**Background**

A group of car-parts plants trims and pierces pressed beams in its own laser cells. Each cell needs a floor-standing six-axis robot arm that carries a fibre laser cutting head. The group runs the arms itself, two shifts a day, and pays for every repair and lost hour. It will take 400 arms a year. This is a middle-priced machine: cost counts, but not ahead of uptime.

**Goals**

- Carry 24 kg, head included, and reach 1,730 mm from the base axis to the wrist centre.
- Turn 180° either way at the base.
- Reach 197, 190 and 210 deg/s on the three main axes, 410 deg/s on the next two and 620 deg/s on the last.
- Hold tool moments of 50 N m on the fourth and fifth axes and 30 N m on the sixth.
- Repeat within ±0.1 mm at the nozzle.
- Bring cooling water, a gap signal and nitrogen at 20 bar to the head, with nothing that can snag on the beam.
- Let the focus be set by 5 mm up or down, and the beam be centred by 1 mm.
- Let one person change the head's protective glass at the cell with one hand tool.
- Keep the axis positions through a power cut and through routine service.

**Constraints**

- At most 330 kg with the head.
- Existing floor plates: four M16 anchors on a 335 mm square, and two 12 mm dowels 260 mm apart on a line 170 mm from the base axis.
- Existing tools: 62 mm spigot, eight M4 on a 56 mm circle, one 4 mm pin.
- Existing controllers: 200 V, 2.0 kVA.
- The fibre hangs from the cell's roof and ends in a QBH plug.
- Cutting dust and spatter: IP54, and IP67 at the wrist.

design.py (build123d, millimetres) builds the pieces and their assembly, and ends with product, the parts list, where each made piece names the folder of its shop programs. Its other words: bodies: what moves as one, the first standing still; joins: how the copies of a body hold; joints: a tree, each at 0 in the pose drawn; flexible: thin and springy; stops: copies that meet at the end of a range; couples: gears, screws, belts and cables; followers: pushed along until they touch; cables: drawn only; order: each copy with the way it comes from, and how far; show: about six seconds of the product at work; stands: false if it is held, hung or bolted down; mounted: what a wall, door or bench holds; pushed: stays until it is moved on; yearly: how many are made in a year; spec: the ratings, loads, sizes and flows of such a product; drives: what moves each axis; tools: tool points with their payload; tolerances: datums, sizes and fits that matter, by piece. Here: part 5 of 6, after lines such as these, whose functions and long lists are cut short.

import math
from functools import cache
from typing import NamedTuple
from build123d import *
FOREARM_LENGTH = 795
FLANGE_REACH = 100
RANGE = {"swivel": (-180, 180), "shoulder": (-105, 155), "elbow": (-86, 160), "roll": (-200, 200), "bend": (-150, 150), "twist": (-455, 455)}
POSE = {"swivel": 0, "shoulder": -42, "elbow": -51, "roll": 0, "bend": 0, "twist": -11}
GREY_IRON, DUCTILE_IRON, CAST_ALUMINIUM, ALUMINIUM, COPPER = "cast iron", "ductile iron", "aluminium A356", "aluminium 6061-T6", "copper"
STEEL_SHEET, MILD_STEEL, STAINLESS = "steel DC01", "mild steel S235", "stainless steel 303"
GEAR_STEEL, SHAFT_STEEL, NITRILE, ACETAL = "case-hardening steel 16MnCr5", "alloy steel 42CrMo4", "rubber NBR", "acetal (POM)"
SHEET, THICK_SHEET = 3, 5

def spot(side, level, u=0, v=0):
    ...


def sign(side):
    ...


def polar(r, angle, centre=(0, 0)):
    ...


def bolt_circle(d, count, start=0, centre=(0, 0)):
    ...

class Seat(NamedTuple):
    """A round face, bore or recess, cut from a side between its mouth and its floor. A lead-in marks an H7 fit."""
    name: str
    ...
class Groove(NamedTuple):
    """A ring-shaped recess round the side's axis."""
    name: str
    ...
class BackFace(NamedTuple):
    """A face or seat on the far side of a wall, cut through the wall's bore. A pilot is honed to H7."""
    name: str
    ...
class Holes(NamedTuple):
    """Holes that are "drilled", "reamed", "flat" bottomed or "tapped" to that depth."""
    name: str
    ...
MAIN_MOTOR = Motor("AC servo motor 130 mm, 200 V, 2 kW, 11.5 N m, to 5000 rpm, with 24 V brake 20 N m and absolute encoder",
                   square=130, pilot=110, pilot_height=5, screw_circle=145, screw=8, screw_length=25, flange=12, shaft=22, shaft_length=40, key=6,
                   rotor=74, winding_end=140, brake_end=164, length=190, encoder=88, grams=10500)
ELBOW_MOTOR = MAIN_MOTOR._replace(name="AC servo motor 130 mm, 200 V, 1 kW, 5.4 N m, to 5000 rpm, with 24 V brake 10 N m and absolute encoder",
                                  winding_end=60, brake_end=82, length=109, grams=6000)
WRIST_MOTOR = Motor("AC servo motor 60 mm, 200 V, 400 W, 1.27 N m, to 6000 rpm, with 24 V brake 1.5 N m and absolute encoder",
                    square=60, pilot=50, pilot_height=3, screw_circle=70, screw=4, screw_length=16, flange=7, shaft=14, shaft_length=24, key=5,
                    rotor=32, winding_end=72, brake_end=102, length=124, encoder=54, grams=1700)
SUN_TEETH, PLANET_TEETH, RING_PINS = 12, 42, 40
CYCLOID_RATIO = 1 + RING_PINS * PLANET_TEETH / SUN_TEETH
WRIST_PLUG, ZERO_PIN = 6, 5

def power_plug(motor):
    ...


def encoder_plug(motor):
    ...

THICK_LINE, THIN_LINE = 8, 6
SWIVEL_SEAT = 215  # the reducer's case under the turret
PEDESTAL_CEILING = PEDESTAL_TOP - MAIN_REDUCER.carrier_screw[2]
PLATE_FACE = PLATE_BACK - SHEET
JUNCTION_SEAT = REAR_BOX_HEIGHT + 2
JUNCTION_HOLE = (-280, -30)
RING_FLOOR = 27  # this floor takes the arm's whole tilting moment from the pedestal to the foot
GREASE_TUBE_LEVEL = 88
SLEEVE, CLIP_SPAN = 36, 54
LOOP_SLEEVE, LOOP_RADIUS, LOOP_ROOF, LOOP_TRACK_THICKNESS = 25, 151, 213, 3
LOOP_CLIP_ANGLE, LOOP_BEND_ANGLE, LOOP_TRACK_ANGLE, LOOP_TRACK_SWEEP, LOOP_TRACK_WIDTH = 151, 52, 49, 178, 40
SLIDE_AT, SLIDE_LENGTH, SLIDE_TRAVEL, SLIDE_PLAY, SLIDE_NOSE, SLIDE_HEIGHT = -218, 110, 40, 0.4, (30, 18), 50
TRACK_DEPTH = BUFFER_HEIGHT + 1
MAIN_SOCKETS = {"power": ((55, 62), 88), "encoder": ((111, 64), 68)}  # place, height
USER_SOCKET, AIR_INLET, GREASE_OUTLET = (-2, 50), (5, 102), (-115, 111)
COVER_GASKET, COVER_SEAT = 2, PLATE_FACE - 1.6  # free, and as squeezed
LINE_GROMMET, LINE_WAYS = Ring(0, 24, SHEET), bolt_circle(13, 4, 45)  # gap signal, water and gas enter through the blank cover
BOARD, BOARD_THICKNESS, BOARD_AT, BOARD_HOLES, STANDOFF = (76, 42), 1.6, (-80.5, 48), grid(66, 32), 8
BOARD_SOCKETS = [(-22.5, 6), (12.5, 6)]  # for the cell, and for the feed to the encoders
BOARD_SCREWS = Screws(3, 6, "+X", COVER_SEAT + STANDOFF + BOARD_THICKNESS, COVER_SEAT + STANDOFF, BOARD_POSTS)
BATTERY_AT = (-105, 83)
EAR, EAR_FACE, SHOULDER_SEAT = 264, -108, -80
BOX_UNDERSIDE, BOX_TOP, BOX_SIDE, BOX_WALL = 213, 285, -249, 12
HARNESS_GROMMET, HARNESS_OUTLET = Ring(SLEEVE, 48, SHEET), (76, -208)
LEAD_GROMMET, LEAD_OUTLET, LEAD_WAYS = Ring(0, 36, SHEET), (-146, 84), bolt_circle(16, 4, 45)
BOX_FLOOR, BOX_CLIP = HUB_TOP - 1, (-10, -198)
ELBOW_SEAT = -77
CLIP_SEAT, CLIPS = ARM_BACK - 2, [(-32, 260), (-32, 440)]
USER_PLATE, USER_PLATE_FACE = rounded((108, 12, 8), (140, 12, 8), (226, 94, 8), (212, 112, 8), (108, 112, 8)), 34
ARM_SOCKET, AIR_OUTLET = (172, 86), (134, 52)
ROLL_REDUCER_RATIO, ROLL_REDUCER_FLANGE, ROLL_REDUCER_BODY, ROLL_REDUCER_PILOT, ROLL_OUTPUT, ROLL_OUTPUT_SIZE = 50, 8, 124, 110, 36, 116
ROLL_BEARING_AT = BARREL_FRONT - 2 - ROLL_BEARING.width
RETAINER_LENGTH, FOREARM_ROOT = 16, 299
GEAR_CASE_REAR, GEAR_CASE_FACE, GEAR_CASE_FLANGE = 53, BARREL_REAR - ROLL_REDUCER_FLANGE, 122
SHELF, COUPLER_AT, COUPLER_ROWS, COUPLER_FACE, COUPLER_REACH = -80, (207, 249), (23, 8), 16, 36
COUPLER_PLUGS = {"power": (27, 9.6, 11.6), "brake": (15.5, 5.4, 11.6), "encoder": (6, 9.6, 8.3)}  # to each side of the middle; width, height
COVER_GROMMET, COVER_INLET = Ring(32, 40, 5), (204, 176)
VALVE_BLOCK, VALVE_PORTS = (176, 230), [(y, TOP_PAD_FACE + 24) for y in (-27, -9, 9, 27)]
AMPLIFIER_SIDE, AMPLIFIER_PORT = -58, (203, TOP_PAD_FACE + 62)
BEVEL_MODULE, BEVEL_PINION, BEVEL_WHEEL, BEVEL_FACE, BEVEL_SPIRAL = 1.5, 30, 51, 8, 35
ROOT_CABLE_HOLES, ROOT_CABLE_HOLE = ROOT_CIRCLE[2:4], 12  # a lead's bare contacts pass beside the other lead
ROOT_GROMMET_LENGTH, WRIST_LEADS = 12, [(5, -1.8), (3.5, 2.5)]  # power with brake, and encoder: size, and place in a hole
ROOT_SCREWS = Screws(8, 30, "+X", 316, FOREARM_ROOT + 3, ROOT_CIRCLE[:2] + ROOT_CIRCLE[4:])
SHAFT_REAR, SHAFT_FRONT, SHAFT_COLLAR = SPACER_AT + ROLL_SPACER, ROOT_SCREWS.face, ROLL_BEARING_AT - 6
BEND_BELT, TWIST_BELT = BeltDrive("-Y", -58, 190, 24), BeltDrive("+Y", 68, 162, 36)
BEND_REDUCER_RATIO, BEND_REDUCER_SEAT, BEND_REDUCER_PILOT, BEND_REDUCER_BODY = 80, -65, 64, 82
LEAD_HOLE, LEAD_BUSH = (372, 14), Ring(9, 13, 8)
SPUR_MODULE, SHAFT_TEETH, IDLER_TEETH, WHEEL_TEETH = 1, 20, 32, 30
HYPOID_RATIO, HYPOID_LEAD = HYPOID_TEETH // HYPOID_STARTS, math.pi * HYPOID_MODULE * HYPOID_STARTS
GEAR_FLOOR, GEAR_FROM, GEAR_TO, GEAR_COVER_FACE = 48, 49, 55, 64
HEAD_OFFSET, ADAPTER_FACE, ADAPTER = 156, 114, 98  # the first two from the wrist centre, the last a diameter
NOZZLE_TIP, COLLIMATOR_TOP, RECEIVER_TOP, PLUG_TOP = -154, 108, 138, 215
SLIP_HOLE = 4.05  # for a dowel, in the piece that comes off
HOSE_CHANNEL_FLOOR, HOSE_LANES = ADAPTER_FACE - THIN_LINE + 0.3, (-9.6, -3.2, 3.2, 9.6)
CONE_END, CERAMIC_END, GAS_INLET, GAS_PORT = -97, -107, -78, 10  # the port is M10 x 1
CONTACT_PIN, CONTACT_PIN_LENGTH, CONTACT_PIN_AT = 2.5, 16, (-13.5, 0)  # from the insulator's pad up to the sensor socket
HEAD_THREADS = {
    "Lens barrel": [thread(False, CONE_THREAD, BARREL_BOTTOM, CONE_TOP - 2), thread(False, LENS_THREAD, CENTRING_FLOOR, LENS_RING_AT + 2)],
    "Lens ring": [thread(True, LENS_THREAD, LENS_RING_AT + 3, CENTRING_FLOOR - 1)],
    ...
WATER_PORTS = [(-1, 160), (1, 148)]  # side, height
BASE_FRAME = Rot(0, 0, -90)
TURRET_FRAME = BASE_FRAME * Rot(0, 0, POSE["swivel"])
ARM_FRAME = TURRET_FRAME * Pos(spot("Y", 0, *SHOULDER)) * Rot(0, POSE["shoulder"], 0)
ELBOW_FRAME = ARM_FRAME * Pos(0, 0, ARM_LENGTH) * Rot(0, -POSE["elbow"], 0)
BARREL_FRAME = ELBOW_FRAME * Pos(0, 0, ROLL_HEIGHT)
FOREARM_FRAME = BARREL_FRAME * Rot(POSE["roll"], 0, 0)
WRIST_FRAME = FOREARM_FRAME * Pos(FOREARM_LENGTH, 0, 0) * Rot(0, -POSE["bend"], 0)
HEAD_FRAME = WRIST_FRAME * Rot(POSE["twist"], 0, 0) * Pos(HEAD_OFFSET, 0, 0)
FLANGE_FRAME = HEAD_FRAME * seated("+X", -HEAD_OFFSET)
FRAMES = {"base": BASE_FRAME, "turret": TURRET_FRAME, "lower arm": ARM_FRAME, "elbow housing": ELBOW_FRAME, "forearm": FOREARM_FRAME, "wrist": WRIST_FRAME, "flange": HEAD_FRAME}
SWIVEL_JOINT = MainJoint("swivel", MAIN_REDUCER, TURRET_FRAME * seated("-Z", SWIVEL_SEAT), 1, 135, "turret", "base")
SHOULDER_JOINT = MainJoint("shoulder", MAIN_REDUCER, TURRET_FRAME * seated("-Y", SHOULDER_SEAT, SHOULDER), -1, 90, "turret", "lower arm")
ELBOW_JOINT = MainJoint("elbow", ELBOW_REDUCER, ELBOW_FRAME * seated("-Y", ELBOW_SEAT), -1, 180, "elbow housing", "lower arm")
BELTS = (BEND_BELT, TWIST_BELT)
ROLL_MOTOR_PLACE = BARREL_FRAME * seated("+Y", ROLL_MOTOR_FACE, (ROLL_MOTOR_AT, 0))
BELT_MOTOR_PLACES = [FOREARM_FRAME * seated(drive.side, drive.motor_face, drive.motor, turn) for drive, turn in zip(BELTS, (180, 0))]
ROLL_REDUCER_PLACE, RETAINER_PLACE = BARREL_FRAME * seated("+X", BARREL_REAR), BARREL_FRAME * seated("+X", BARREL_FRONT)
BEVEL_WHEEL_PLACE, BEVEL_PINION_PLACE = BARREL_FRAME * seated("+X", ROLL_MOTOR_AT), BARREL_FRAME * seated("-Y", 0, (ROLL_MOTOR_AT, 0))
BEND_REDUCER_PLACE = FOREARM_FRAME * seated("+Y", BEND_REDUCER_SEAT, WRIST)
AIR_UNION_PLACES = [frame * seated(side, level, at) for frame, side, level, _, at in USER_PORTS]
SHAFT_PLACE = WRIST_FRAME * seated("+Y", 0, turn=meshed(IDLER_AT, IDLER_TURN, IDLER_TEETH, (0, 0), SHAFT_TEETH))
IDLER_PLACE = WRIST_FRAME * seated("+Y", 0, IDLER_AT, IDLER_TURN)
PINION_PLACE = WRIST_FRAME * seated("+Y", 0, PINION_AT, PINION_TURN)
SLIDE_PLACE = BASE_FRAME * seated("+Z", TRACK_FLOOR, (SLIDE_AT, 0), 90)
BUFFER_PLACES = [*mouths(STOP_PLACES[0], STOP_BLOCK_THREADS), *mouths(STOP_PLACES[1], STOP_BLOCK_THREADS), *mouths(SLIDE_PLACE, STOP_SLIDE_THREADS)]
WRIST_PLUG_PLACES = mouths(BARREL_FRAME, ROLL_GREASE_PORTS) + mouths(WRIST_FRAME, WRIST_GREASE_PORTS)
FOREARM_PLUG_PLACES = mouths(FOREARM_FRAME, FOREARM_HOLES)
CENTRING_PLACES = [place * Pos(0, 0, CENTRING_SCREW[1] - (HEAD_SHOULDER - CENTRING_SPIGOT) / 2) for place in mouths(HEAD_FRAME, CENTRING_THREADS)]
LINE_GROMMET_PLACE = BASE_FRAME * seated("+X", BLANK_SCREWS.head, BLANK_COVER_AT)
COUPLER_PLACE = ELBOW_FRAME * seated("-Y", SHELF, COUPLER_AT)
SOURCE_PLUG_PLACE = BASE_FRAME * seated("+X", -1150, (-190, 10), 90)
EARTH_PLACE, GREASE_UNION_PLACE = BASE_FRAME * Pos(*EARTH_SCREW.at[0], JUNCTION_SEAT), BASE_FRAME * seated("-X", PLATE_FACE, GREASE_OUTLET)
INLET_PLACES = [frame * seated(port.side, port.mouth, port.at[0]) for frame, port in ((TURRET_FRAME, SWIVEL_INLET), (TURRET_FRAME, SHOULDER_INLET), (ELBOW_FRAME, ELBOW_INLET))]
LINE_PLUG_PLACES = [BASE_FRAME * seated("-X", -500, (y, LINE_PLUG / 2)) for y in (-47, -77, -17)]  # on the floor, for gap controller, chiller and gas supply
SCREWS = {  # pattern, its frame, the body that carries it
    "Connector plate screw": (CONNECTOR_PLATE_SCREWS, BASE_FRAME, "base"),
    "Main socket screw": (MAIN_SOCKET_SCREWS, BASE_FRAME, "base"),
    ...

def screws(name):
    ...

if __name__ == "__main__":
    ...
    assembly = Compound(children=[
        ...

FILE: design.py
        *screws("Strip screw"),  # Strip screw
        *screws("Earth screw"),  # Earth screw
        *screws("Junction box screw"),  # Junction box screw
        *screws("Loop clip screw"),  # Loop clip screw
        *screws("Floor track screw, thread lock"),  # Floor track screw, thread lock
        *screws("Roof clip screw, thread lock"),  # Roof clip screw, thread lock
        *screws("Roof track screw, thread lock"),  # Roof track screw, thread lock
        *screws("Swivel carrier screw"),  # Swivel carrier screw
        *screws("Swivel case screw"),  # Swivel case screw
        *screws("Swivel motor screw, thread lock"),  # Swivel motor screw, thread lock
        *screws("Box clip screw"),  # Box clip screw
        *screws("Lid screw"),  # Lid screw
        *screws("Side plate screw"),  # Side plate screw
        *screws("Shoulder case screw"),  # Shoulder case screw
        *screws("Shoulder motor screw, thread lock"),  # Shoulder motor screw, thread lock
        *screws("Shoulder carrier screw"),  # Shoulder carrier screw
        *screws("Shoulder stop screw"),  # Shoulder stop screw
        *screws("Elbow stop screw"),  # Elbow stop screw
        *screws("Clip screw"),  # Clip screw
        *screws("Elbow carrier screw"),  # Elbow carrier screw
        *screws("Elbow case screw"),  # Elbow case screw
        *screws("Elbow motor screw"),  # Elbow motor screw
        *screws("Gear case screw"),  # Gear case screw
        *screws("Roll motor screw"),  # Roll motor screw
        *screws("Retainer screw"),  # Retainer screw
        *screws("Cable cover screw"),  # Cable cover screw
        *screws("User plate screw, thread lock"),  # User plate screw, thread lock
        *screws("Arm socket screw"),  # Arm socket screw
        *screws("Bracket screw, thread lock"),  # Bracket screw, thread lock
        *screws("Equipment screw, thread lock"),  # Equipment screw, thread lock
        *screws("Roll output screw, thread lock"),  # Roll output screw, thread lock
        *screws("Forearm root screw"),  # Forearm root screw
        *screws("Bend motor screw, thread lock"),  # Bend motor screw, thread lock
        *screws("Twist motor screw, thread lock"),  # Twist motor screw, thread lock
        *screws("Bend tension screw, thread lock"),  # Bend tension screw, thread lock
        *screws("Twist tension screw, thread lock"),  # Twist tension screw, thread lock
        *screws("Bend housing screw"),  # Bend housing screw
        *screws("Trunnion screw, thread lock"),  # Trunnion screw, thread lock
        *screws("Bend cover screw"),  # Bend cover screw
        *screws("Twist cover screw"),  # Twist cover screw
        *screws("Bend pulley screw, thread lock"),  # Bend pulley screw, thread lock
        *screws("Shaft end screw, thread lock"),  # Shaft end screw, thread lock
        *screws("Bend output screw, thread lock"),  # Bend output screw, thread lock
        *screws("Gear cover screw"),  # Gear cover screw
        *screws("Seal cover screw"),  # Seal cover screw
        *screws("Ring gear screw, thread lock"),  # Ring gear screw, thread lock
        *screws("Tool screw"),  # Tool screw
        *screws("Saddle screw"),  # Saddle screw
        *screws("Clamp screw"),  # Clamp screw
        *screws("Top plate screw"),  # Top plate screw
        *screws("Track cover screw"),  # Track cover screw
        *screws("Zero lug screw"),  # Zero lug screw
        *screws("Coupler screw, thread lock"),  # Coupler screw, thread lock
        *screws("Focus lock screw"),  # Focus lock screw
        *screws("Drawer screw"),  # Drawer screw
        *screws("Strap screw, thread lock"),  # Strap screw, thread lock
    ])


# ---------------------------------------------------------------- cables
def point(frame, *xyz):
    return (frame * Pos(*xyz)).position


def heading(frame, way):
    """A side such as "+Y", or a direction, of a frame."""
    way = spot(way, sign(way)) if isinstance(way, str) else Vector(way).normalized()
    return point(frame, *way) - frame.position


def station(body, xyz, way=None, frame=None):
    frame = frame or FRAMES[body]
    return body, point(frame, *xyz), way and heading(frame, way)


def aimed(stations):
    """Gives every station without a direction the mean of the ways to and from it."""
    out = []
    for before, (body, at, way), after in zip(stations[:1] + stations, stations, stations[1:] + stations[-1:]):
        legs = [leg.normalized() for leg in (at - before[1], after[1] - at) if leg.length]
        out.append((body, at, way if way is not None else sum(legs, Vector()).normalized()))
    return out


def cable(d, finish, *stations):
    return {"d": d, "finish": finish, "through": [[body, [round(v, 1) for v in at], [round(v, 3) for v in way]] for body, at, way in aimed(list(stations))]}


def round_pedestal(body, angle, z, way, r=LOOP_RADIUS, climb=0):
    return station(body, (*polar(r, angle), z), (*polar(way, angle + 90), climb))


LOOP_LOW, LOOP_HIGH = RING_FLOOR + LOOP_TRACK_THICKNESS + LOOP_SLEEVE / 2, LOOP_ROOF - LOOP_TRACK_THICKNESS - LOOP_SLEEVE / 2
LOOP_BEND, BOX_LINE = (LOOP_HIGH - LOOP_LOW) / 2, BOX_FLOOR + SLEEVE / 2
LOOP_RISE = [(170, 1.5, 4), (182, 4, 13), (198, 7.5, 29), (212, 13, 40), (226, 25, 43.5)]  # angle, outward, upward
# For each lane of the bundle: the inner or the outer sleeve, and the line's place in it.
LOOP_LANES = {**{lane: (-1, polar(7.2, 90 * k)) for k, lane in enumerate((0, 2, 4, 6))}, **{lane: (-1, polar(9.3, 45 + 90 * k)) for k, lane in enumerate((14, 15, 16, 17))}, 11: (-1, (0, 0)),
              **{lane: (1, polar(8, a)) for lane, a in ((8, 0), (1, 52), (3, 96), (10, 148), (7, 200), (9, 244), (5, 308))}, 12: (1, (0, 0)), 13: (1, polar(10, 276))}


def swivel_loop(side, place=(0, 0)):
    """From the base's clip along the floor, round the rolling bend, back under the turret to its clip, and up into the cable box."""
    r, lift = LOOP_RADIUS + side * LOOP_SLEEVE / 2 + place[0], place[1]
    legs = [LOOP_CLIP_ANGLE + 5 + (LOOP_BEND_ANGLE - LOOP_CLIP_ANGLE - 5) * k / 3 for k in range(4)]
    bend = [round_pedestal("base" if a <= 0 else "turret", LOOP_BEND_ANGLE - math.degrees(ahead / r), LOOP_LOW + LOOP_BEND + up, up, r, ahead)
            for a in (-45, 0, 45) for ahead, up in [polar(LOOP_BEND + lift, a)]]
    return [*[round_pedestal("base", a, LOOP_LOW - lift, -1, r) for a in legs], *bend, *[round_pedestal("turret", a, LOOP_HIGH + lift, 1, r) for a in legs[::-1]],
            *[station("turret", (*polar(r + out, a), LOOP_HIGH + lift + up)) for a, out, up in LOOP_RISE]]


SLEEVE_LINE = CLIP_SEAT - SLEEVE / 2
# In the cable box the lines lie still and bare, so that each turns up to the lid on a radius of its own
THROUGH_BOX = [station("turret", (BOX_CLIP[0] + x, BOX_CLIP[1], BOX_LINE), "+X") for x in (-14, 40)]
# From each fixing to the next the harness bows past the joint's axis: it is longer than their greatest distance.
SLEEVED = [station("turret", (*HARNESS_OUTLET, BOX_TOP), "+Z"), station("turret", (*HARNESS_OUTLET, BOX_TOP + 10), "+Z"), station("turret", (128, SLEEVE_LINE, 392)),
           station("lower arm", (26, SLEEVE_LINE, -10)), station("lower arm", (-6, SLEEVE_LINE, 125)), *[station("lower arm", (x, SLEEVE_LINE, z), "+Z") for x, z in CLIPS],
           station("lower arm", (-50, SLEEVE_LINE, 580)), station("lower arm", (-46, SLEEVE_LINE, 700)), station("elbow housing", (22, -245, 14)),
           station("elbow housing", (100, -244, 58)), station("elbow housing", (133, -244, 135), (0.25, 0.05, 1))]
INTO_BARREL = [station("elbow housing", (170, -228, 186)), station("elbow housing", (COVER_INLET[0], -170, COVER_INLET[1]), "+Y"), station("elbow housing", (COVER_INLET[0], -125, COVER_INLET[1]), "+Y")]
TRUNK = aimed(THROUGH_BOX + SLEEVED + INTO_BARREL)
TO_TURRET, TO_LID, TO_BRACKET, TO_BARREL = 0, len(THROUGH_BOX) + 2, len(TRUNK) - len(INTO_BARREL), len(TRUNK)
LANES = bolt_circle(27, 12) + [(0, 0)] + bolt_circle(13.4, 5)  # where each line lies in the bundle; in the outer ring, thick and thin ones take turns


def in_trunk(lane, end):
    """Round the swivel's loop and on with the bundle. The turret's own leads leave their sleeves on the way up."""
    across, out = heading(BASE_FRAME, "+Z"), swivel_loop(*LOOP_LANES[lane])[:None if end else -3]
    for body, at, way in TRUNK[:end]:
        across = (across - way * across.dot(way)).normalized() if abs(across.dot(way)) < 0.99 else out[-1][2] * -across.dot(way)
        out.append((body, at + across * LANES[lane][0] + way.cross(across) * LANES[lane][1], way))
    return out


def from_socket(name, row):
    (y, z), _ = MAIN_SOCKETS[name]
    return station("base", (PLATE_FACE + 22, y, z + 7 * row - 21), "+X")


def into_plug(body, place, at):
    return station(body, at, "-Y", place)


def main_leads(row, lane, joint, motor, end, ways):
    """Power with brake, and encoder."""
    return [cable(d, "black rubber", from_socket(socket, row), *in_trunk(lane + k, end), *[station(joint.case_link, *s) for s in way], into_plug(joint.case_link, joint.motor, plug(motor)))
            for k, (d, socket, plug, way) in enumerate(zip((THICK_LINE, THIN_LINE), MAIN_SOCKETS, (power_plug, encoder_plug), ways))]


def out_of_lid(k):
    x, y = (a + b for a, b in zip(LEAD_OUTLET, LEAD_WAYS[k]))
    return [((x - 4, -40, 252), "+Z"), ((x - 6, -14, 278), "+Y"), ((x - 3, y - 28, 257), "+Y"), ((x, y, BOX_TOP), "+Z"), ((x, y, BOX_TOP + 12), "+Z")]


def to_belt_motor(drive, place, k):
    """From the coupler, two slack turns round the roll shaft, through its head and the tunnel's wall, to the plug behind the motor."""
    side, (y, z), shift = -sign(drive.side), ROOT_CABLE_HOLES[drive is TWIST_BELT], WRIST_LEADS[k][1]
    start = 191.5 + 4.3 * k + 8.6 * (side < 0)
    coil = [station("elbow housing" if a < 400 else "forearm", (start + (a - 250) / 24, *polar(45, a)), (0.06, *polar(1, a + 90)), BARREL_FRAME) for a in range(250, 1060, 80)]
    trough = [station("forearm", (x, side * 62, z), "+X") for x, z in [(425, 30 + shift), (450, 34 + shift)] if x < drive.motor[0]]
    last = math.degrees(math.atan2(z, y)) - 34
    return [station("elbow housing", (start, *polar(68, 214)), None, BARREL_FRAME), *coil,
            station("forearm", (234 + shift, *polar(41, last)), (0.15, *polar(1, last + 98))), station("forearm", (SHAFT_COLLAR, y, z + shift), "+X"), station("forearm", (ROOT_SCREWS.head + 6, y, z + shift), "+X"),
            *[station("forearm", (LEAD_HOLE[0] + ahead, side * reach, LEAD_HOLE[1] + shift), way)
              for ahead, reach, way in ([(0, 52, (0, side, 0)), (19, 71, (1, 0, 0.2))][:1 + bool(trough)])],
            *trough, into_plug("forearm", place * Pos(8 * k - 4, 0), power_plug(WRIST_MOTOR))]


def to_roll_motor(k):
    return [station("elbow housing", (112, -225, 178)), into_plug("elbow housing", ROLL_MOTOR_PLACE * Pos(8 * k - 4, 10, -WRIST_MOTOR.length - 9) * Rot(-90, 0, 0), (0, 0, 0))]


def to_user_plate(at, depth):
    return [station("elbow housing", (205, -60, 158)), station("elbow housing", (200, -34, 118)), station("elbow housing", (at[0] + 6, -12, at[1] + 6)),
            station("elbow housing", (at[0], USER_PLATE_FACE + SHEET - depth, at[1]), "+Y")]


def coupler_plug(n, kind, row, way, behind=0):
    return station("elbow housing", ((2 * n - 1) * COUPLER_PLUGS[kind][0], -COUPLER_REACH - behind, COUPLER_ROWS[row]), way, COUPLER_PLACE)


def valve_inlet(k, side):
    """From the side, round into a port at the front."""
    y, z = VALVE_PORTS[k]
    return [station("elbow housing", (VALVE_BLOCK[1] + 58 - side * y / 3, y + 40 * side, z), (0, -side, 0)), station("elbow housing", (VALVE_BLOCK[1] + 12, y, z), "-X")]


def through_the_arm(k):
    """From a port at the rear, along the hollow roll, bend and twist axes, where the lines only twist and bend, and out under the strap."""
    (y, z), lane = VALVE_PORTS[k], HOSE_LANES[k]
    near = polar(6, 225 - 90 * k)
    return [station("elbow housing", (VALVE_BLOCK[0] - 12, y, z), "-X"), station("elbow housing", (50, 0.6 * y, z - 4), "-X"), station("elbow housing", (0, lane, 252), "-Z"),
            station("elbow housing", (GEAR_CASE_REAR, *near), "+X", BARREL_FRAME), *[station("forearm", (x, *near), "+X") for x in (FOREARM_ROOT, FOREARM_LENGTH - 70)],
            station("wrist", (35, *near), "+X"), station("flange", (lane, -9, FLANGE_REACH - 10), "+Z", FLANGE_FRAME),
            *[station("flange", (lane, v, (HOSE_CHANNEL_FLOOR + ADAPTER_FACE) / 2), "+Y", FLANGE_FRAME) for v in (13, 52)]]


def board_socket(k, way, pole=0, above=0):
    u, v = BOARD_SOCKETS[k]
    return station("base", (BOARD_SCREWS.head + above, BOARD_AT[0] + u + pole, BOARD_AT[1] + v), way)


def from_floor(plug, way, lane, end, aside=0):
    """From a plug behind the base, through the blank cover, and with the harness round the swivel's loop."""
    u, v = LINE_WAYS[way]
    return [station("base", (aside, 0, 0), "-Z", LINE_PLUG_PLACES[plug]), *[station("base", (u, v, z), "+Z", LINE_GROMMET_PLACE) for z in (-12, 12)],
            station("base", (u + 8, v - 20, 80), None, LINE_GROMMET_PLACE), *in_trunk(lane, end)]


def to_manifold(k):
    gap = 8 * k
    return [station("elbow housing", (134 + gap, -222, 200)), station("elbow housing", (166 + gap, -170, 268)), station("elbow housing", (228 + gap, -116, 303)), *valve_inlet(k, -1)]


def beside_sleeve(body, at, way):
    outward = heading(TURRET_FRAME, "-Y")
    return body, at + outward * 17 + way.cross(outward).normalized() * 17, way


def hung(x, y, z):
    """A point of the fibre where it hangs from the cell's roof."""
    return station("base", (x, y, z), frame=Pos())


SPARE_TURNS = [station("elbow housing", (232 + 0.034 * a, *polar(50, 135 - a, (-208, 204))), (0.04, *polar(1, 45 - a))) for a in range(0, 721, 90)]
FIBRE_BOOT = [station("flange", (0, 0, PLUG_TOP), "+Z"), station("flange", (0, 10, PLUG_TOP + 40), (0, 0.53, 1))]
CABLES = [
    *main_leads(0, 0, SWIVEL_JOINT, MAIN_MOTOR, TO_TURRET, [out_of_lid(0), [*out_of_lid(1), ((-135, 100, 395),)]]),
    *main_leads(1, 2, SHOULDER_JOINT, MAIN_MOTOR, TO_TURRET, [[*out_of_lid(3), ((-100, 125, 430),)], [*out_of_lid(2), ((-105, 145, 440),)]]),
    *main_leads(2, 4, ELBOW_JOINT, ELBOW_MOTOR, TO_BRACKET, [[((132, -212, 176 + 7 * k), (-0.4, 1, 0)), ((86 - 9 * k, -125, 130),), ((80 - 9 * k, 10, 118), "+Y"), ((104, y - 10, 40),), ((92, y, -70),), ((36, y, z), "-X")]
                                                              for k, (y, z) in enumerate(((101, -140), (124, -112)))]),
    *[cable(d, "grey rubber", from_socket(socket, 3), *in_trunk(11 + 2 * k, TO_BRACKET), *to_roll_motor(k)) for k, ((d, _), socket) in enumerate(zip(WRIST_LEADS, MAIN_SOCKETS))],
    *[lead for n, drive in enumerate(BELTS) for k, ((d, _), socket) in enumerate(zip(WRIST_LEADS, MAIN_SOCKETS)) for lead in (
        cable(d, "grey rubber", from_socket(socket, 4 + n), *in_trunk(14 + 2 * n + k, TO_BARREL), coupler_plug(n, socket, 0, "+Y")),
        cable(d, "grey rubber", coupler_plug(n, socket, 1, "-Y"), *to_belt_motor(drive, BELT_MOTOR_PLACES[n], k)))],
    # where a power lead's jacket ends, its brake pair turns off to a plug of its own
    *[cable(1.5, "black plastic", coupler_plug(n, "power", row, "-Y"), coupler_plug(n, "power", row, "-Y", 4), coupler_plug(n, "brake", row, "+Y", 4), coupler_plug(n, "brake", row, "+Y"))
      for n in range(2) for row in range(2)],
    cable(THICK_LINE, "grey rubber", station("base", (PLATE_FACE + 14, *USER_SOCKET), "+X"), *in_trunk(6, TO_BRACKET), *in_trunk(13, TO_BARREL)[-len(INTO_BARREL):], *to_user_plate(ARM_SOCKET, 14)),
    # the user's air line, for 5 bar, is plugged at both ends
    cable(THICK_LINE, "grey plastic", station("base", (PLATE_FACE + 20, *AIR_INLET), "+X"), *in_trunk(12, TO_BARREL), *to_user_plate(AIR_OUTLET, 20)),
    # the loop's two greased spring sleeves, a wrap under the box's clip and the wrapped sleeve keep all lines off the castings; branches leave by their seams
    *[cable(LOOP_SLEEVE, "black plastic", *swivel_loop(side)) for side in (-1, 1)],
    *[cable(SLEEVE, "#8f8c86 fabric", *stretch) for stretch in (THROUGH_BOX, TRUNK[len(THROUGH_BOX):TO_BRACKET])],
    cable(COVER_GROMMET.bore, "#8f8c86 fabric", *TRUNK[TO_BRACKET:TO_BARREL]),
    # spent grease, from the swivel reducer to the connector plate
    cable(8, "white plastic", station("base", (0, 0, PEDESTAL_CEILING - 20), "-Z"), *[station("base", (x, 0, GREASE_TUBE_LEVEL), "-X") for x in (-30, -120)],
          station("base", (-225, -80, 96)), station("base", (PLATE_FACE + 20, *GREASE_OUTLET), "-X")),
    # battery to board, board to the encoders' connector, brake returns to the terminal strip, earth to its screw
    *[cable(1.5, f"{colour} plastic", station("base", (COVER_SEAT + 56, BATTERY_AT[0] + pole, BATTERY_AT[1]), "+X"), station("base", (-241, BATTERY_AT[0] + pole, 72), "-Z"),
            board_socket(0, "-X", pole, 46), board_socket(0, "-X", pole)) for colour, pole in (("red", 1.25), ("black", -1.25))],
    cable(4, "grey plastic", board_socket(1, "+X"), station("base", (-245, 20, 88), "+Y"), station("base", (PLATE_FACE + 22, MAIN_SOCKETS["encoder"][0][0], 84), "-X")),
    cable(6, "black rubber", from_socket("power", 7), station("base", (-255, 12, 98), "-Y"), station("base", (*JUNCTION_HOLE, 136), "+Z"), station("base", (-282, -6, 184), "+Y"), station("base", (-283, 21, JUNCTION_SEAT + 18), "-Z")),
    cable(3.5, "#9ab820 plastic", from_socket("power", 6), station("base", (-246, 4, 92), "-Y"), station("base", (JUNCTION_HOLE[0] + 3, JUNCTION_HOLE[1] - 7, 140), "+Z"),
          station("base", (-270, -21, 157)), station("base", (0, -15, 2.6), "+Y", EARTH_PLACE)),
    # the gap sensor's line, taped to the outside of the sleeve from the turret up
    cable(THICK_LINE, "#2f8a55 plastic", *from_floor(0, 0, 8, TO_LID), *[beside_sleeve(*s) for s in TRUNK[TO_LID:TO_BRACKET - 2]], station("elbow housing", (120, -252, 46)),
          station("elbow housing", (156, -252, 118)), station("elbow housing", (196, -262, 168)), *SPARE_TURNS, station("elbow housing", (232, -150, 322)),
          station("elbow housing", tuple(spot("Y", AMPLIFIER_SIDE, *AMPLIFIER_PORT)), "+Y")),
    # to the process unit: the chiller's flow and return, cutting gas in a braided hose for 40 bar, and the user wires
    *[cable(THIN_LINE, "#2448c8 plastic", *from_floor(1, 1 + k, 7 + 2 * k, TO_BRACKET, (k - 0.5) * THIN_LINE), *to_manifold(k)) for k in range(2)],
    cable(THICK_LINE, "light grey plastic", *from_floor(2, 3, 10, TO_BRACKET), *to_manifold(2)),
    cable(9, "black rubber", station("elbow housing", (ARM_SOCKET[0], USER_PLATE_FACE + SHEET + 22, ARM_SOCKET[1]), "+Y"), station("elbow housing", (186, 145, 115)),
          station("elbow housing", (206, 155, 235)), station("elbow housing", (246, 112, 298)), *valve_inlet(3, 1)),
    # to the head: cooling water there and back, cutting gas in polyamide tube for 27 bar, gap signal
    cable(THIN_LINE, "#2448c8 plastic", *through_the_arm(0), station("flange", (-46, -45, 135)), station("flange", (-36, -106, 204), (0.2, -0.2, 1)), station("flange", (-14, -86, 240), (0.3, 1, 0)),
          station("flange", (0, -58, 200), (0, 0.4, -1)), station("flange", (0, -20, WATER_PORTS[0][1]), "+Y")),
    cable(THIN_LINE, "#2448c8 plastic", *through_the_arm(1), station("flange", (-62, 14, 135)), station("flange", (-66, 62, 180)), station("flange", (-32, 96, 196), "+X"), station("flange", (0, 60, 166)),
          station("flange", (0, 20, WATER_PORTS[1][1]), "-Y")),
    cable(THIN_LINE, "#2448c8 plastic", *through_the_arm(2), station("flange", (-44, 48, 124), "+Y"), station("flange", (-25, 108, 30)), station("flange", (-4, 96, -48)), station("flange", (0, 40, GAS_INLET), "-Y")),
    cable(THIN_LINE, "black rubber", *through_the_arm(3), station("flange", (-45, 46, 100), "+Y"), station("flange", (-46, 92, 10)), station("flange", (-52, 62, -76)), station("flange", (-64, 22, -82), "-Y"),
          station("flange", (-40, 0, GAS_INLET), "+X")),
    cable(1, "white plastic", station("flange", (-20, 0, GAS_INLET), "+X"), station("flange", (*CONTACT_PIN_AT, CONE_END + CONTACT_PIN_LENGTH), (0.5, 0, -1))),
    cable(15, "light grey rubber", *FIBRE_BOOT),
    cable(11, "#e6cf3c plastic", *FIBRE_BOOT, hung(135, -632, 1402), hung(305, -632, 1313), hung(420, -632, 1284), hung(545, -615, 1330), hung(600, -535, 1440), hung(570, -450, 1370),
          hung(520, -450, 1180), hung(430, -450, 985), hung(290, -450, 895), hung(202, -450, 1000), hung(222, -450, 1326), hung(215, -250, 1590), hung(225, 150, 1720), hung(150, 560, 1540),
          hung(-90, 700, 1050), hung(-190, 740, 500), hung(-190, 790, 90), station("base", (0, 0, PLUG_TOP), "-Z", SOURCE_PLUG_PLACE)),
]


# ---------------------------------------------------------------- product
BLUE, BLACK, HEAD_BLUE = "#2030b4 paint", "black paint", "#1478c8 anodised aluminium"
MOTOR_PARTS = {"housing": 1, "stator": 1, "rotor": 1, "bearing": 2, "brake": 1, "encoder": 1, "encoder board": 1, "shaft seal": 1}
REDUCER_PARTS = {"case": 1, "carrier": 1, "bearing": 2, "crankshaft": 3, "disc": 2, "input gear": 1, "input bearing": 1, "seal": 1}


def made(material, finish, *names, **more):
    return {name: {"folder": name.lower().replace(" ", "_"), "material": material, "finish": finish, **more} for name in names}


def bought(name, material, finish, grams, threads=None):
    return {"bought": name, "material": material, "finish": finish, "grams": round(grams, 1), **({"threads": threads} if threads else {})}


def band(d):
    """H7 on a standard size; a seat that grips is drawn in the middle of its band."""
    return "H7" if round(d, 1) == d or d == SLIP_HOLE else "JS7"


def journal(d, level, size):
    """A turned or ground fit, which runs true to the piece's other fits."""
    return {"at": [0, 0, level], "d": d, "size": size, "position": 0.025 if max(d, level) < 120 else 0.035}


def fits(features, *faces, journals=(), position=0.06):
    """Seats with a lead-in, pilots and reamed holes hold grade 7 and their position. faces: a point on each face that is held to 0.05."""
    seats = [(f, f.mouth, p, position) for f in features if isinstance(f, (Seat, Groove)) and f.lead_in and abs(f.mouth - f.floor) > 1.1 for p in f.at]
    pilots = [(f, f.level, f.at, position) for f in features if isinstance(f, BackFace) and f.pilot]
    pins = [(f, f.mouth, p, 0.035) for f in features if isinstance(f, Holes) and f.kind == "reamed" and f.d != ZERO_PIN for p in f.at]
    rounds = [{"at": list(spot(f.side, level - (5 if isinstance(f, BackFace) else 1.15) * sign(f.side), *p)), "d": f.d, "size": "H8" if isinstance(f, Groove) else band(f.d), "position": zone}
              for f, level, p, zone in seats + pilots + pins]
    return {"general": "ISO 2768-mK", "features": [*rounds, *[journal(*fit) for fit in journals], *[{"at": list(p), "place": 0.05} for p in faces]]}


def motor_pieces(prefix, motor):
    shares = {"housing": ("aluminium", BLACK, 0.17), "stator": ("steel", "copper", 0.38), "rotor": ("steel", "bright steel", 0.24),
              "bearing": ("bearing steel", "ground steel", 0.01), "brake": ("steel", BLACK, 0.15), "encoder": ("aluminium", BLACK, 0.036),
              "encoder board": ("FR4", "green", 0.003), "shaft seal": ("rubber NBR", "black rubber", 0.001)}
    return {f"{prefix} {part}": bought(motor.name, material, finish, motor.grams * share) for part, (material, finish, share) in shares.items()}


def reducer_pieces(prefix, reducer):
    grams = {"case": 1750, "carrier": 2050, "bearing": 160, "crankshaft": 125, "disc": 420, "input gear": 120, "input bearing": 16, "seal": 12}  # at module 1
    looks = {"case": ("alloy steel", BLUE), "seal": ("rubber NBR", "black rubber"), "carrier": ("alloy steel", "grey steel")}
    return {f"{prefix} {part}": bought(reducer.name, *looks.get(part, ("bearing steel", "ground steel")), mass * reducer.module ** 3,
                                       part == "carrier" and reducer.carrier_screws.tapped().threads()) for part, mass in grams.items()}


def bearing_pieces(prefix, kind, size, grams):
    return {f"{prefix} {ring} ring": bought(f"{kind} {size}", "bearing steel", "ground steel", grams * share) for ring, share in (("outer", 0.55), ("inner", 0.45))}


def every(name, count=None):
    return [f"{name}-{k + 1}" for k in range(count or len(SCREWS[name][0].at))]


def one(*names):
    return [f"{name}-1" for name in names]


def rings(prefix, k=1):
    return [f"{prefix} outer ring-{k}", f"{prefix} inner ring-{k}"]


def unit(prefix, k, *only):
    """The copies of the k-th motor or reducer of a kind."""
    parts = MOTOR_PARTS if "motor" in prefix else REDUCER_PARTS
    return [f"{prefix} {part}-{(k - 1) * parts[part] + i + 1}" for part in only or parts for i in range(parts[part])]


def motor_case(prefix, k):
    return unit(prefix, k, *[part for part in MOTOR_PARTS if part != "rotor"])


def hinge(name, on, moves, frame, side):
    joint = {"name": name, "type": "hinge", "on": on, "moves": moves, "at": list(frame.position), "axis": list(heading(frame, side))}
    return {**joint, "range": [end - POSE[name] for end in RANGE[name]]} if name in RANGE else joint


def put(copies, frame=None, side=None, travel=60):
    return {"put": copies, "from": list(heading(frame, side)), "travel": travel} if side else {"put": copies}


def fasten(name):
    pattern, frame, _ = SCREWS[name]
    return put(every(name), frame, pattern.side, pattern.length + 12)


def put_each(name, places, first=1):
    """Copies that go in one by one, each against its own z."""
    return [put([f"{name}-{k}"], place, "+Z", 30) for k, place in enumerate(places, first)]


def buffer_steps(first, last):
    return [step for name in ("Stop buffer", "Buffer screw, thread lock") for step in put_each(name, BUFFER_PLACES[first - 1:last], first)]


def group(name, frame, side, travel, *steps):
    return {"group": name, "steps": list(steps)}, put([f"@{name}"], frame, side, travel)


BODIES = {
    "base": ["Base-1"],
    "turret": one("Turret", "Cable box lid", "Cable box side plate", "Harness grommet", "Lead grommet") + ["Harness clip-3", "Loop clip-2", "Loop track-2", *every("Grease inlet plug", 2), *every("Pilot O-ring", 2), *every("Main case O-ring", 2)],
    "lower arm": ["Lower arm-1", *every("Harness clip", 2), *every("Stop block", 2), *every("Stop buffer", 4), *every("Buffer screw, thread lock", 4), "Grease plug-2", "Grease plug-3"],

    "elbow housing": [*one("Elbow housing", "Cable cover", "Cover grommet", "User plate", "Harness bracket", "Cable tie", "Process unit", "Roll gear case", "Roll circular spline", "Roll bearing outer ring",
                           "Roll bearing retainer", "Roll front seal", "Roll rear seal", "Lead coupler"), "User connector-2", "Air union-2", "Air union nut-2", "Air plug-2", *every("Wrist grease plug", 2),
                      "Grease inlet plug-3", "Pilot O-ring-3", "Elbow case O-ring-1", *motor_case("Wrist motor", 1)],
    "forearm": [*one("Forearm", "Roll flexspline", "Roll shaft", "Passage tube", "Seal sleeve", "Roll shim", "Roll bearing inner ring", "Bend belt cover", "Twist belt cover", "Bend belt", "Twist belt",
                     "Roll spacer", "Bend circular spline", "Bend input bearing", "Bend input seal", "Trunnion", "Trunnion sleeve", "Twist shaft seal", "Support bearing inner ring", "Shaft bearing outer ring"),
                "Shaft bearing circlip-1", *every("Root grommet", 2), *every("Forearm plug, thread lock", 6),
                *every("Motor plate", 2), *every("Forearm grommet", 2), *motor_case("Wrist motor", 2), *motor_case("Wrist motor", 3)],
    "wrist": [*one("Wrist body", "Gear cover", "Seal cover", "Bend flexspline", "Support bearing outer ring", "Idler pin", "Idler bearing inner ring", "Flange bearing outer ring", "Flange seal", "Flange inner seal"),
              *one("Small bearing outer ring", "Nose bearing", "Pinion bearing", "Pinion shim", "Bend tail bearing", "Fork seal", "Flange bearing shim"), *every("Thrust bearing", 2), *every("Thrust washer", 2),
              *every("Idler shim", 2), *every("Dowel", 2), *every("Wrist grease plug", 6)[2:]],
    "flange": [*one("Tool flange", "Hypoid ring gear", "Flange bearing inner ring", "Head adapter", "Head saddle", "Head clamp", "Lens barrel", "Focusing lens", "Lens spacer", "Collimating lens", "Lens O-ring",
                    "Head top plate", "Collimator tube", "Fibre receiver", "Fibre plug", "Protective window", "Cone O-ring", "Sensor cone", "Gas fitting", "Sensor socket", "Nozzle insulator", "Nozzle nut", "Nozzle"),
               *one("Ring gear shim", "Hose strap", "Lens ring", "Focus ring", "Focus keeper", "Focus guide screw, thread lock", "Window drawer", "Window seal", "Contact pin", "Insulator O-ring"),
               *every("Centring screw", 4), *every("Top plate washer", 4), *every("Dowel", 5)[2:]],
    "swivel stop": ["Stop slide-1", *every("Stop buffer", 6)[4:], *every("Buffer screw, thread lock", 6)[4:]],
    "roll input": [*one("Roll wave generator", "Roll bevel gear", "Bevel shim"), "Set screw, thread lock-4", "Set screw, thread lock-5"],
    "roll rotor": one("Wrist motor rotor", "Roll bevel pinion", "Set screw, thread lock"),
    "bend input": one("Bend wave generator", "Bend pulley"),
    "bend rotor": ["Wrist motor rotor-2", "Motor pulley-1", "Set screw, thread lock-2"],
    "twist pinion": one("Hypoid pinion", "Twist gear", "Gear key"),
    "twist idler": one("Twist idler", "Idler bearing outer ring"),
    "twist shaft": one("Twist shaft", "Twist pulley", "Pulley key", "Pulley washer", "Shaft bearing inner ring", "Small bearing inner ring"),
    "twist rotor": ["Wrist motor rotor-3", "Motor pulley-2", "Set screw, thread lock-3"],
}
JOINTS = [
    hinge("swivel", "base", "turret", BASE_FRAME * Pos(0, 0, SWIVEL_SEAT), "+Z"),
    hinge("shoulder", "turret", "lower arm", ARM_FRAME * Pos(0, SHOULDER_SEAT), "+Y"),
    hinge("elbow", "lower arm", "elbow housing", ELBOW_FRAME * Pos(0, ELBOW_SEAT), "-Y"),
    hinge("roll", "elbow housing", "forearm", BARREL_FRAME * Pos(ROLL_BEARING_AT, 0), "+X"),
    hinge("bend", "forearm", "wrist", WRIST_FRAME, "-Y"),
    hinge("twist", "wrist", "flange", WRIST_FRAME * Pos(FLANGE_REACH, 0), "+X"),
    hinge("roll input", "elbow housing", "roll input", ROLL_REDUCER_PLACE, "+Z"),
    hinge("roll rotor", "elbow housing", "roll rotor", ROLL_MOTOR_PLACE, "+Z"),
    hinge("bend input", "forearm", "bend input", BEND_REDUCER_PLACE, "-Z"),
    hinge("bend rotor", "forearm", "bend rotor", BELT_MOTOR_PLACES[0], "+Z"),
    hinge("twist pinion", "wrist", "twist pinion", PINION_PLACE * Pos(0, 0, GEAR_FROM), "+Z"),
    hinge("twist idler", "wrist", "twist idler", IDLER_PLACE * Pos(0, 0, GEAR_FROM), "+Z"),
    hinge("twist shaft", "wrist", "twist shaft", SHAFT_PLACE * Pos(0, 0, GEAR_FROM), "+Z"),
    hinge("twist rotor", "forearm", "twist rotor", BELT_MOTOR_PLACES[1], "+Z"),
    {**hinge("swivel stop", "base", "swivel stop", SLIDE_PLACE * Pos(0, 0, TRACK_DEPTH / 2), "+X"), "type": "slide", "range": [-SLIDE_TRAVEL, SLIDE_TRAVEL]},
]
COUPLES = [
    {"follows": "roll input", "drive": "roll", "ratio": -ROLL_REDUCER_RATIO, "between": one("Roll wave generator", "Roll flexspline"), "unit": True},
    {"follows": "roll rotor", "drive": "roll input", "ratio": BEVEL_WHEEL / BEVEL_PINION, "between": one("Roll bevel pinion", "Roll bevel gear")},
    {"follows": "bend input", "drive": "bend", "ratio": -BEND_REDUCER_RATIO, "between": one("Bend wave generator", "Bend flexspline"), "unit": True},
    {"follows": "bend rotor", "drive": "bend input", "between": ["Motor pulley-1", "Bend pulley-1"], "belt": "Bend belt-1"},
    {"follows": "twist pinion", "drive": "twist", "ratio": -HYPOID_RATIO, "between": one("Hypoid pinion", "Hypoid ring gear")},
    {"follows": "twist idler", "drive": "twist pinion", "ratio": -WHEEL_TEETH / IDLER_TEETH, "between": one("Twist idler", "Twist gear")},
    {"follows": "twist shaft", "drive": "twist idler", "ratio": -IDLER_TEETH / SHAFT_TEETH, "between": one("Twist shaft", "Twist idler")},
    {"follows": "twist rotor", "drive": "twist shaft", "between": ["Motor pulley-2", "Twist pulley-1"], "belt": "Twist belt-1"},
]
for joint, size, k in ((SWIVEL_JOINT, "Main", 1), (SHOULDER_JOINT, "Main", 2), (ELBOW_JOINT, "Elbow", 1)):
    reducer, rotor = f"{size} reducer", f"{joint.name} rotor"
    (carrier,), (gear,), cranks = (unit(reducer, k, part) for part in ("carrier", "input gear", "crankshaft"))
    BODIES[joint.case_link] += unit(reducer, k, "case", "bearing", "seal") + motor_case(f"{size} motor", k)
    BODIES[joint.carrier_link] += unit(reducer, k, "carrier", "input bearing")
    BODIES[rotor] = [f"{size} motor rotor-{k}", gear]
    JOINTS.append(hinge(rotor, joint.case_link, rotor, joint.motor, "+Z"))
    COUPLES.append({"follows": rotor, "drive": joint.name, "ratio": joint.sense * CYCLOID_RATIO, "between": [gear, carrier], "unit": True})
    for n, (copy, place) in enumerate(zip(cranks, joint.cranks), 1):
        name = f"{joint.name} crankshaft {n}"
        BODIES[name] = [copy]
        JOINTS.append(hinge(name, joint.carrier_link, name, place, "+Z"))
        COUPLES.append({"follows": name, "drive": rotor, "ratio": -RING_PINS / CYCLOID_RATIO, "between": [copy, gear], "unit": True})
    for n, (copy, way) in enumerate(zip(unit(reducer, k, "disc"), (1, -1)), 1):
        name = f"{joint.name} disc {n}"
        BODIES[name] = [copy]
        JOINTS.append(hinge(name, f"{joint.name} crankshaft 1", name, joint.cranks[0] * Pos(way * joint.reducer.module, 0), "+Z"))
        COUPLES.append({"follows": name, "drive": f"{joint.name} crankshaft 1", "ratio": -1, "between": [copy, cranks[0]], "unit": True})
for name, (_, _, body) in SCREWS.items():
    BODIES[body] += every(name)

PRESS_FITS = [  # seals and grommets are sold oversize, and drawn as fitted
    ("Passage tube-1", "Roll shaft-1"), ("Roll front seal-1", "Roll bearing retainer-1"), ("Roll rear seal-1", "Roll gear case-1"), ("Flange seal-1", "Seal cover-1"),
    ("Support bearing outer ring-1", "Gear cover-1"), ("Shaft bearing inner ring-1", "Twist shaft-1"),
    ("Trunnion sleeve-1", "Trunnion-1"), ("Twist shaft seal-1", "Trunnion-1"), ("Fork seal-1", "Gear cover-1"),
    ("Small bearing outer ring-1", "Wrist body-1"), ("Pinion bearing-1", "Gear cover-1"), ("Nose bearing-1", "Wrist body-1"),
    ("Twist gear-1", "Hypoid pinion-1"), ("Flange inner seal-1", "Wrist body-1"), ("Root grommet-1", "Forearm-1"), ("Root grommet-2", "Forearm-1"),
    ("Forearm grommet-1", "Forearm-1"), ("Forearm grommet-2", "Forearm-1"), ("Lead grommet-1", "Cable box lid-1"), ("Line grommet-1", "Blank cover-1"),
    ("Idler pin-1", "Wrist body-1"), ("Idler bearing inner ring-1", "Idler pin-1"), ("Idler bearing outer ring-1", "Twist idler-1"),
    ("Dowel-1", "Wrist body-1"), ("Dowel-2", "Wrist body-1"), ("Dowel-4", "Head adapter-1"), ("Dowel-5", "Head adapter-1"),
]


def belt_motor_steps(n, title):
    place = BELT_MOTOR_PLACES[n]
    return [*group(f"{title} motor", place, "+Z", 170, put(unit("Wrist motor", n + 2)), put([f"Motor plate-{n + 1}"], place, "+Z"), fasten(f"{title} motor screw, thread lock"),
                   put([f"Motor pulley-{n + 1}"], place, "+Z"), put([f"Set screw, thread lock-{n + 2}"], place, "-X", 20)), fasten(f"{title} tension screw, thread lock")]


ORDER = [
    put(one("Base")), put(one("Loop track", "Loop clip"), BASE_FRAME, "+Z", 60), fasten("Floor track screw, thread lock"), fasten("Loop clip screw"),
    put(one("Swivel dust seal"), BASE_FRAME, "+Z"),
    *group("swivel stop", BASE_FRAME, "+Z", 60, put(one("Stop slide")), *buffer_steps(5, 6)), put(one("Track cover"), BASE_FRAME, "+Z"), fasten("Track cover screw"),
    *group("turret", BASE_FRAME, "+Z", 100, put(one("Turret")),
           put(["Loop track-2", "Loop clip-2"], BASE_FRAME, "-Z", 80), fasten("Roof track screw, thread lock"), fasten("Roof clip screw, thread lock"), put(["Main case O-ring-1"], BASE_FRAME, "-Z", 80),
           put(unit("Main reducer", 1), BASE_FRAME, "-Z", 140), fasten("Swivel case screw")),
    fasten("Swivel carrier screw"), put(one("Grease fitting"), BASE_FRAME, "-Z"),
    put(["Main case O-ring-2"], TURRET_FRAME, "-Y"), put(unit("Main reducer", 2), TURRET_FRAME, "-Y", 100), fasten("Shoulder case screw"),
    put(["Pilot O-ring-2"], TURRET_FRAME, "+Y", 200), put(unit("Main motor", 2), TURRET_FRAME, "+Y", 200), fasten("Shoulder motor screw, thread lock"),
    *group("lower arm", ARM_FRAME, "-Y", 60, put(one("Lower arm")), put(every("Stop block", 2), ARM_FRAME, "+Y"), fasten("Shoulder stop screw"), fasten("Elbow stop screw"),
           *buffer_steps(1, 4)),
    fasten("Shoulder carrier screw"), fasten("Zero lug screw"),
    *[{"put": copies, "path": [list(point(TURRET_FRAME, *move)) for move in ((0, 0, 36), (-20, 20, 0), (0, 0, 380))]} for copies in (["Pilot O-ring-1"], unit("Main motor", 1))],
    put(every("Swivel motor screw, thread lock"), BASE_FRAME, "+Z", 400),
    *group("elbow", ELBOW_FRAME, "+Y", 20,
           put(one("Elbow housing")), put(one("Elbow case O-ring"), ELBOW_FRAME, "-Y"), put(unit("Elbow reducer", 1), ELBOW_FRAME, "-Y", 140), fasten("Elbow case screw"),
           put(["Pilot O-ring-3"], ELBOW_FRAME, "+Y"), put(unit("Elbow motor", 1), ELBOW_FRAME, "+Y"), fasten("Elbow motor screw")),
    fasten("Elbow carrier screw"), put(["Grease plug-2", "Grease plug-3"], ARM_FRAME, "-Y"),
    *put_each("Grease inlet plug", INLET_PLACES),
    *group("roll drive", ELBOW_FRAME, "-X", 180,
           put(one("Roll shaft")), put(one("Passage tube"), ELBOW_FRAME, "-X"), put(one("Roll spacer"), ELBOW_FRAME, "-X", 140),
           put(one("Roll circular spline", "Roll flexspline", "Roll wave generator"), ELBOW_FRAME, "-X", 140), fasten("Roll output screw, thread lock"),
           put(one("Bevel shim"), ELBOW_FRAME, "-X", 90), put(one("Roll bevel gear"), ELBOW_FRAME, "-X", 90),
           put(["Set screw, thread lock-4"], BEVEL_WHEEL_PLACE, "+X", 20), put(["Set screw, thread lock-5"], BEVEL_WHEEL_PLACE, "-X", 20)),
    *group("roll gear case", ELBOW_FRAME, "-X", 90, put(one("Roll gear case")),
           *group("roll motor", ELBOW_FRAME, "-Y", 60, put(unit("Wrist motor", 1)), put(one("Roll bevel pinion"), ELBOW_FRAME, "+Y"), put(one("Set screw, thread lock"), ELBOW_FRAME, "-X", 20)),
           fasten("Roll motor screw")),
    fasten("Gear case screw"), put(one("Roll rear seal"), ELBOW_FRAME, "-X"), *put_each("Wrist grease plug", WRIST_PLUG_PLACES[:2]),
    put(rings("Roll bearing"), ELBOW_FRAME, "+X"), put(one("Seal sleeve"), ELBOW_FRAME, "+X"),
    put(one("Roll bearing retainer"), ELBOW_FRAME, "+X"), fasten("Retainer screw"), put(one("Roll front seal"), ELBOW_FRAME, "+X"),
    put(one("Roll shim"), ELBOW_FRAME, "+X"),
    *group("forearm", ELBOW_FRAME, "+X", 60, put(one("Forearm")), put(every("Root grommet", 2), ELBOW_FRAME, "-X"), *put_each("Forearm plug, thread lock", FOREARM_PLUG_PLACES)),
    fasten("Forearm root screw"),
    {"group": "flange", "steps": [
        put(one("Seal cover")), put(one("Flange seal"), WRIST_FRAME, "+X"), put(one("Tool flange"), WRIST_FRAME, "+X"), put(one("Flange bearing shim"), WRIST_FRAME, "-X"),
        put(rings("Flange bearing"), WRIST_FRAME, "-X"), put(one("Ring gear shim"), WRIST_FRAME, "-X"), put(one("Hypoid ring gear"), WRIST_FRAME, "-X"), fasten("Ring gear screw, thread lock")]},
    {"group": "pinion", "steps": [put(one("Hypoid pinion")), put(one("Gear key"), PINION_PLACE, "+X"), put(one("Twist gear"), WRIST_FRAME, "+Y")]},
    {"group": "gear cover", "steps": [put(one("Gear cover")), put(rings("Support bearing"), WRIST_FRAME, "-Y"), put(one("Fork seal"), WRIST_FRAME, "+Y"),
                                      *[put([copy], WRIST_FRAME, "-Y") for copy in ("Pinion bearing-1", "Pinion shim-1", "Thrust washer-2", "Thrust bearing-2")]]},
    {"group": "idler", "steps": [put(one("Twist idler")), put(rings("Idler bearing"), WRIST_FRAME, "+Y")]},
    {"group": "wrist", "steps": [
        put(one("Wrist body")),
        *[put(copies, WRIST_FRAME, "+Y") for copies in (rings("Small bearing"), ["Nose bearing-1", "Idler pin-1", *every("Dowel", 2)], ["Idler shim-1", "Thrust washer-1"],
                                                       ["Thrust bearing-1"], ["@pinion"], ["@idler"], ["Idler shim-2"], ["@gear cover"])],
        fasten("Gear cover screw"), put(one("Flange inner seal"), WRIST_FRAME, "+X"), put(["@flange"], WRIST_FRAME, "+X"), fasten("Seal cover screw"),
        put(one("Bend circular spline", "Bend flexspline", "Bend wave generator", "Bend input seal", "Bend input bearing", "Bend tail bearing"), WRIST_FRAME, "-Y"), fasten("Bend output screw, thread lock"),
        *put_each("Wrist grease plug", WRIST_PLUG_PLACES[2:], 3)]},
    {"put": ["@wrist"], "path": [list(heading(FOREARM_FRAME, "+Y") * 2.6), list(heading(FOREARM_FRAME, "+X") * 140)]},
    fasten("Bend housing screw"),
    *group("trunnion", FOREARM_FRAME, "+Y", 60, put(one("Trunnion")), put(one("Trunnion sleeve", "Twist shaft seal"), FOREARM_FRAME, "-Y"), put(one("Twist shaft"), FOREARM_FRAME, "-Y"),
           put(rings("Shaft bearing"), FOREARM_FRAME, "+Y"), put(one("Shaft bearing circlip"), FOREARM_FRAME, "+Y")),
    fasten("Trunnion screw, thread lock"),
    {"put": one("Pulley key"), "path": [list(heading(SHAFT_PLACE, "+X") * 3), list(heading(SHAFT_PLACE, "+Z") * 30)]},
    put(one("Twist pulley"), FOREARM_FRAME, "+Y"), put(one("Pulley washer"), FOREARM_FRAME, "+Y"), fasten("Shaft end screw, thread lock"),
    put(one("Bend pulley"), FOREARM_FRAME, "-Y"), fasten("Bend pulley screw, thread lock"),
    *belt_motor_steps(0, "Bend"), *belt_motor_steps(1, "Twist"), put(["Forearm grommet-1"], FOREARM_FRAME, "-Y"), put(["Forearm grommet-2"], FOREARM_FRAME, "+Y"),
    put(one("Bend belt"), FOREARM_FRAME, "-Y"), put(one("Bend belt cover"), FOREARM_FRAME, "-Y"), fasten("Bend cover screw"),
    put(one("Twist belt"), FOREARM_FRAME, "+Y"), put(one("Twist belt cover"), FOREARM_FRAME, "+Y"), fasten("Twist cover screw"),
    put(one("Lead coupler"), ELBOW_FRAME, "-Y"), put(every("Coupler screw, thread lock"), ELBOW_FRAME, "-Y"),
    put(one("Cable cover"), ELBOW_FRAME, "-Y", 30), fasten("Cable cover screw"), put(one("Cover grommet"), ELBOW_FRAME, "-Y"),
    put(one("Harness bracket"), ELBOW_FRAME, "-Y"), put(every("Bracket screw, thread lock"), ELBOW_FRAME, "-Y", 230), {"put": one("Cable tie"), "in_place": "tied"},
    *group("user plate", ELBOW_FRAME, "+Y", 60, put(one("User plate")), put(["User connector-2", "Air union-2"], ELBOW_FRAME, "+Y"), fasten("Arm socket screw"), put(["Air union nut-2"], ELBOW_FRAME, "-Y")),
    fasten("User plate screw, thread lock"), put(one("Process unit"), ELBOW_FRAME, "+Z"), fasten("Equipment screw, thread lock"),
    put(every("Harness clip", 2), ARM_FRAME, "-Y"), fasten("Clip screw"),
    put(["Harness clip-3"], BASE_FRAME, "+Z", 80), put(every("Box clip screw"), BASE_FRAME, "+Z", 100), put(one("Cable box lid"), BASE_FRAME, "+Z", 30), fasten("Lid screw"), put(one("Harness grommet", "Lead grommet"), BASE_FRAME, "+Z", 30),
    put(one("Cable box side plate"), TURRET_FRAME, "-Y"), fasten("Side plate screw"),
    put(one("Terminal strip", "Earth lug"), BASE_FRAME, "+Z"), fasten("Strip screw"), fasten("Earth screw"), put(one("Junction box"), BASE_FRAME, "+Z"), fasten("Junction box screw"),
    put(one("Connector plate gasket"), BASE_FRAME, "-X"),
    *group("connector plate", BASE_FRAME, "-X", 60, put(one("Connector plate")), put(one("Power connector", "Signal connector", "User connector", "Air union", "Grease union", "Blank cover gasket"), BASE_FRAME, "-X"),
           put(one("Blank cover"), BASE_FRAME, "-X"), put(one("Line grommet"), BASE_FRAME, "-X"),
           fasten("Main socket screw"), fasten("Base socket screw"), fasten("Blank cover screw"), put(one("Air union nut", "Grease union nut"), BASE_FRAME, "+X"), put(one("Grease plug"), BASE_FRAME, "-X")),
    fasten("Connector plate screw"), *put_each("Air plug", AIR_UNION_PLACES), put(one("Service cover gasket"), BASE_FRAME, "-X"),
    *group("battery", BASE_FRAME, "-X", 80, put(one("Service cover")), put([*every("Standoff", 4), "Backup battery-1"], BASE_FRAME, "+X"), fasten("Pack screw"),
           put(one("Battery board"), BASE_FRAME, "+X", 70), fasten("Board screw")),
    fasten("Service cover screw"),
    put(["Dowel-3"], HEAD_FRAME, "+X"), put(one("Head adapter"), HEAD_FRAME, "+X"), fasten("Tool screw"), put(one("Hose strap"), HEAD_FRAME, "+X"), fasten("Strap screw, thread lock"),
    put(["Dowel-4", "Dowel-5"], HEAD_FRAME, "+X"), put(one("Head saddle"), HEAD_FRAME, "+X"), fasten("Saddle screw"),
    *group("cutting head", HEAD_FRAME, "+X", 60, put(one("Lens barrel")),
           *[put([copy], HEAD_FRAME, "+Z", 110) for copy in one("Focusing lens", "Lens spacer", "Collimating lens", "Lens O-ring", "Lens ring", "Head top plate")],
           *put_each("Centring screw", CENTRING_PLACES),
           *group("collimator", HEAD_FRAME, "+Z", 60, put(one("Collimator tube")), put(one("Focus ring"), HEAD_FRAME, "-Z")),
           put(one("Focus keeper"), HEAD_FRAME, "+Z"), put(every("Top plate washer", 4), HEAD_FRAME, "+Z"), fasten("Top plate screw"),
           put(one("Focus guide screw, thread lock"), HEAD_FRAME, "+Y", 30), fasten("Focus lock screw"),
           put(one("Fibre receiver", "Fibre plug"), HEAD_FRAME, "+Z"),
           *[put([copy], HEAD_FRAME, "-Z") for copy in one("Cone O-ring", "Sensor cone", "Contact pin", "Insulator O-ring", "Nozzle insulator", "Nozzle nut", "Nozzle")],
           *group("drawer", HEAD_FRAME, "+Y", 60, put(one("Window drawer")), put(one("Protective window"), HEAD_FRAME, "-Z"), put(one("Window seal"), HEAD_FRAME, "-Z")), fasten("Drawer screw"),
           put(one("Gas fitting"), HEAD_FRAME, "+Y"), put(one("Sensor socket"), HEAD_FRAME, "-X")),
    put(one("Head clamp"), HEAD_FRAME, "+X"), fasten("Clamp screw"), put(one("Source plug", "Sensor line plug", "Chiller plug", "Gas plug"), BASE_FRAME, "+Z"),
]
HOLE_CUT = [(20.1, 62.5, 24.7, 26.7, 49.9, -6.9), (22.4, 62, 24.1, 29.4, 50.8, -8.6), (23.3, 59.3, 20.5, 30.2, 52, -8.7),
            (21.8, 57, 17.4, 28.1, 52.1, -7.1), (19.3, 57.5, 18, 25.1, 51.3, -5.4), (18.5, 60.3, 21.7, 24.4, 50.2, -5.2)]
END_CUT = [(-19.8, 90.4, 60.6, 0, -66.2, 11), (-19.8, 81, 52.8, 0, -37.8, 11), (-20, 70.9, 40.8, 0, -6, 11),
           (-20.3, 62.7, 27.7, 0, 28.9, 11), (-20.7, 59.5, 18.1, 0, 60.4, 11), (-21.1, 61.2, 11.6, 0, 93.6, 11)]


def taught(points, seconds, **more):
    return [{"move": dict(zip(POSE, angles)), "seconds": seconds, **more} for angles in points]


SHOW = [*taught(HOLE_CUT[-1:], 1), *taught(HOLE_CUT, 0.25, steady=True), *taught(END_CUT[:1], 1.1), *taught(END_CUT[1:], 0.35, steady=True), *taught([[0] * 6], 1.2)]

product = {
    "name": "Six-axis laser cutting robot arm",
    "yearly": 400,
    "pieces": {
        **made(GREY_IRON, BLUE, "Base"),
        **made(DUCTILE_IRON, BLUE, "Turret", "Lower arm"),
        **made(CAST_ALUMINIUM, BLUE, "Elbow housing", "Roll gear case", "Cable cover", "Forearm", "Wrist body"),
        **made(ALUMINIUM, BLUE, "Junction box", "Roll bearing retainer", "Bend belt cover", "Twist belt cover", "Gear cover", "Seal cover"),
        **made(STEEL_SHEET, BLUE, "Cable box lid", "Cable box side plate", "User plate"),
        **made(STEEL_SHEET, "zinc steel", "Connector plate", "Service cover", "Blank cover", "Hose strap"),
        **made(STEEL_SHEET, "ground steel", "Roll spacer"),
        **made(MILD_STEEL, "zinc steel", "Motor plate"),
        **made(SHAFT_STEEL, "zinc steel", "Stop slide"),
        **made(MILD_STEEL, BLUE, "Stop block", "Track cover"),
        **made(STEEL_SHEET, BLACK, "Harness bracket"),
        **made(SHAFT_STEEL, "bright steel", "Roll shaft", "Seal sleeve", "Trunnion", "Trunnion sleeve", "Tool flange"),
        **made(GEAR_STEEL, "ground steel", "Twist shaft", "Twist idler", "Twist gear"),
        **made(STAINLESS, "stainless steel", "Passage tube", "Head top plate", "Focus keeper"),
        **made(ALUMINIUM, "aluminium", "Bend pulley", "Twist pulley", "Head adapter", "Head saddle", "Head clamp", "Lens spacer"),
        **made(ALUMINIUM, HEAD_BLUE, "Window drawer"),
        **made(NITRILE, "black rubber", "Connector plate gasket", "Service cover gasket", "Blank cover gasket"),
        **made(ACETAL, "white plastic", "Loop track"),
        **made("FR4", "green", "Battery board"),
        **{name: made(material, finish, name, threads=HEAD_THREADS[name])[name] for name, material, finish in (
            ("Lens barrel", ALUMINIUM, HEAD_BLUE), ("Collimator tube", ALUMINIUM, HEAD_BLUE), ("Focus ring", STAINLESS, "stainless steel"), ("Lens ring", STAINLESS, "stainless steel"),
            ("Sensor cone", STAINLESS, "stainless steel"), ("Nozzle nut", STAINLESS, "stainless steel"), ("Nozzle", COPPER, "nickel"))},
        **motor_pieces("Main motor", MAIN_MOTOR), **motor_pieces("Elbow motor", ELBOW_MOTOR), **motor_pieces("Wrist motor", WRIST_MOTOR),
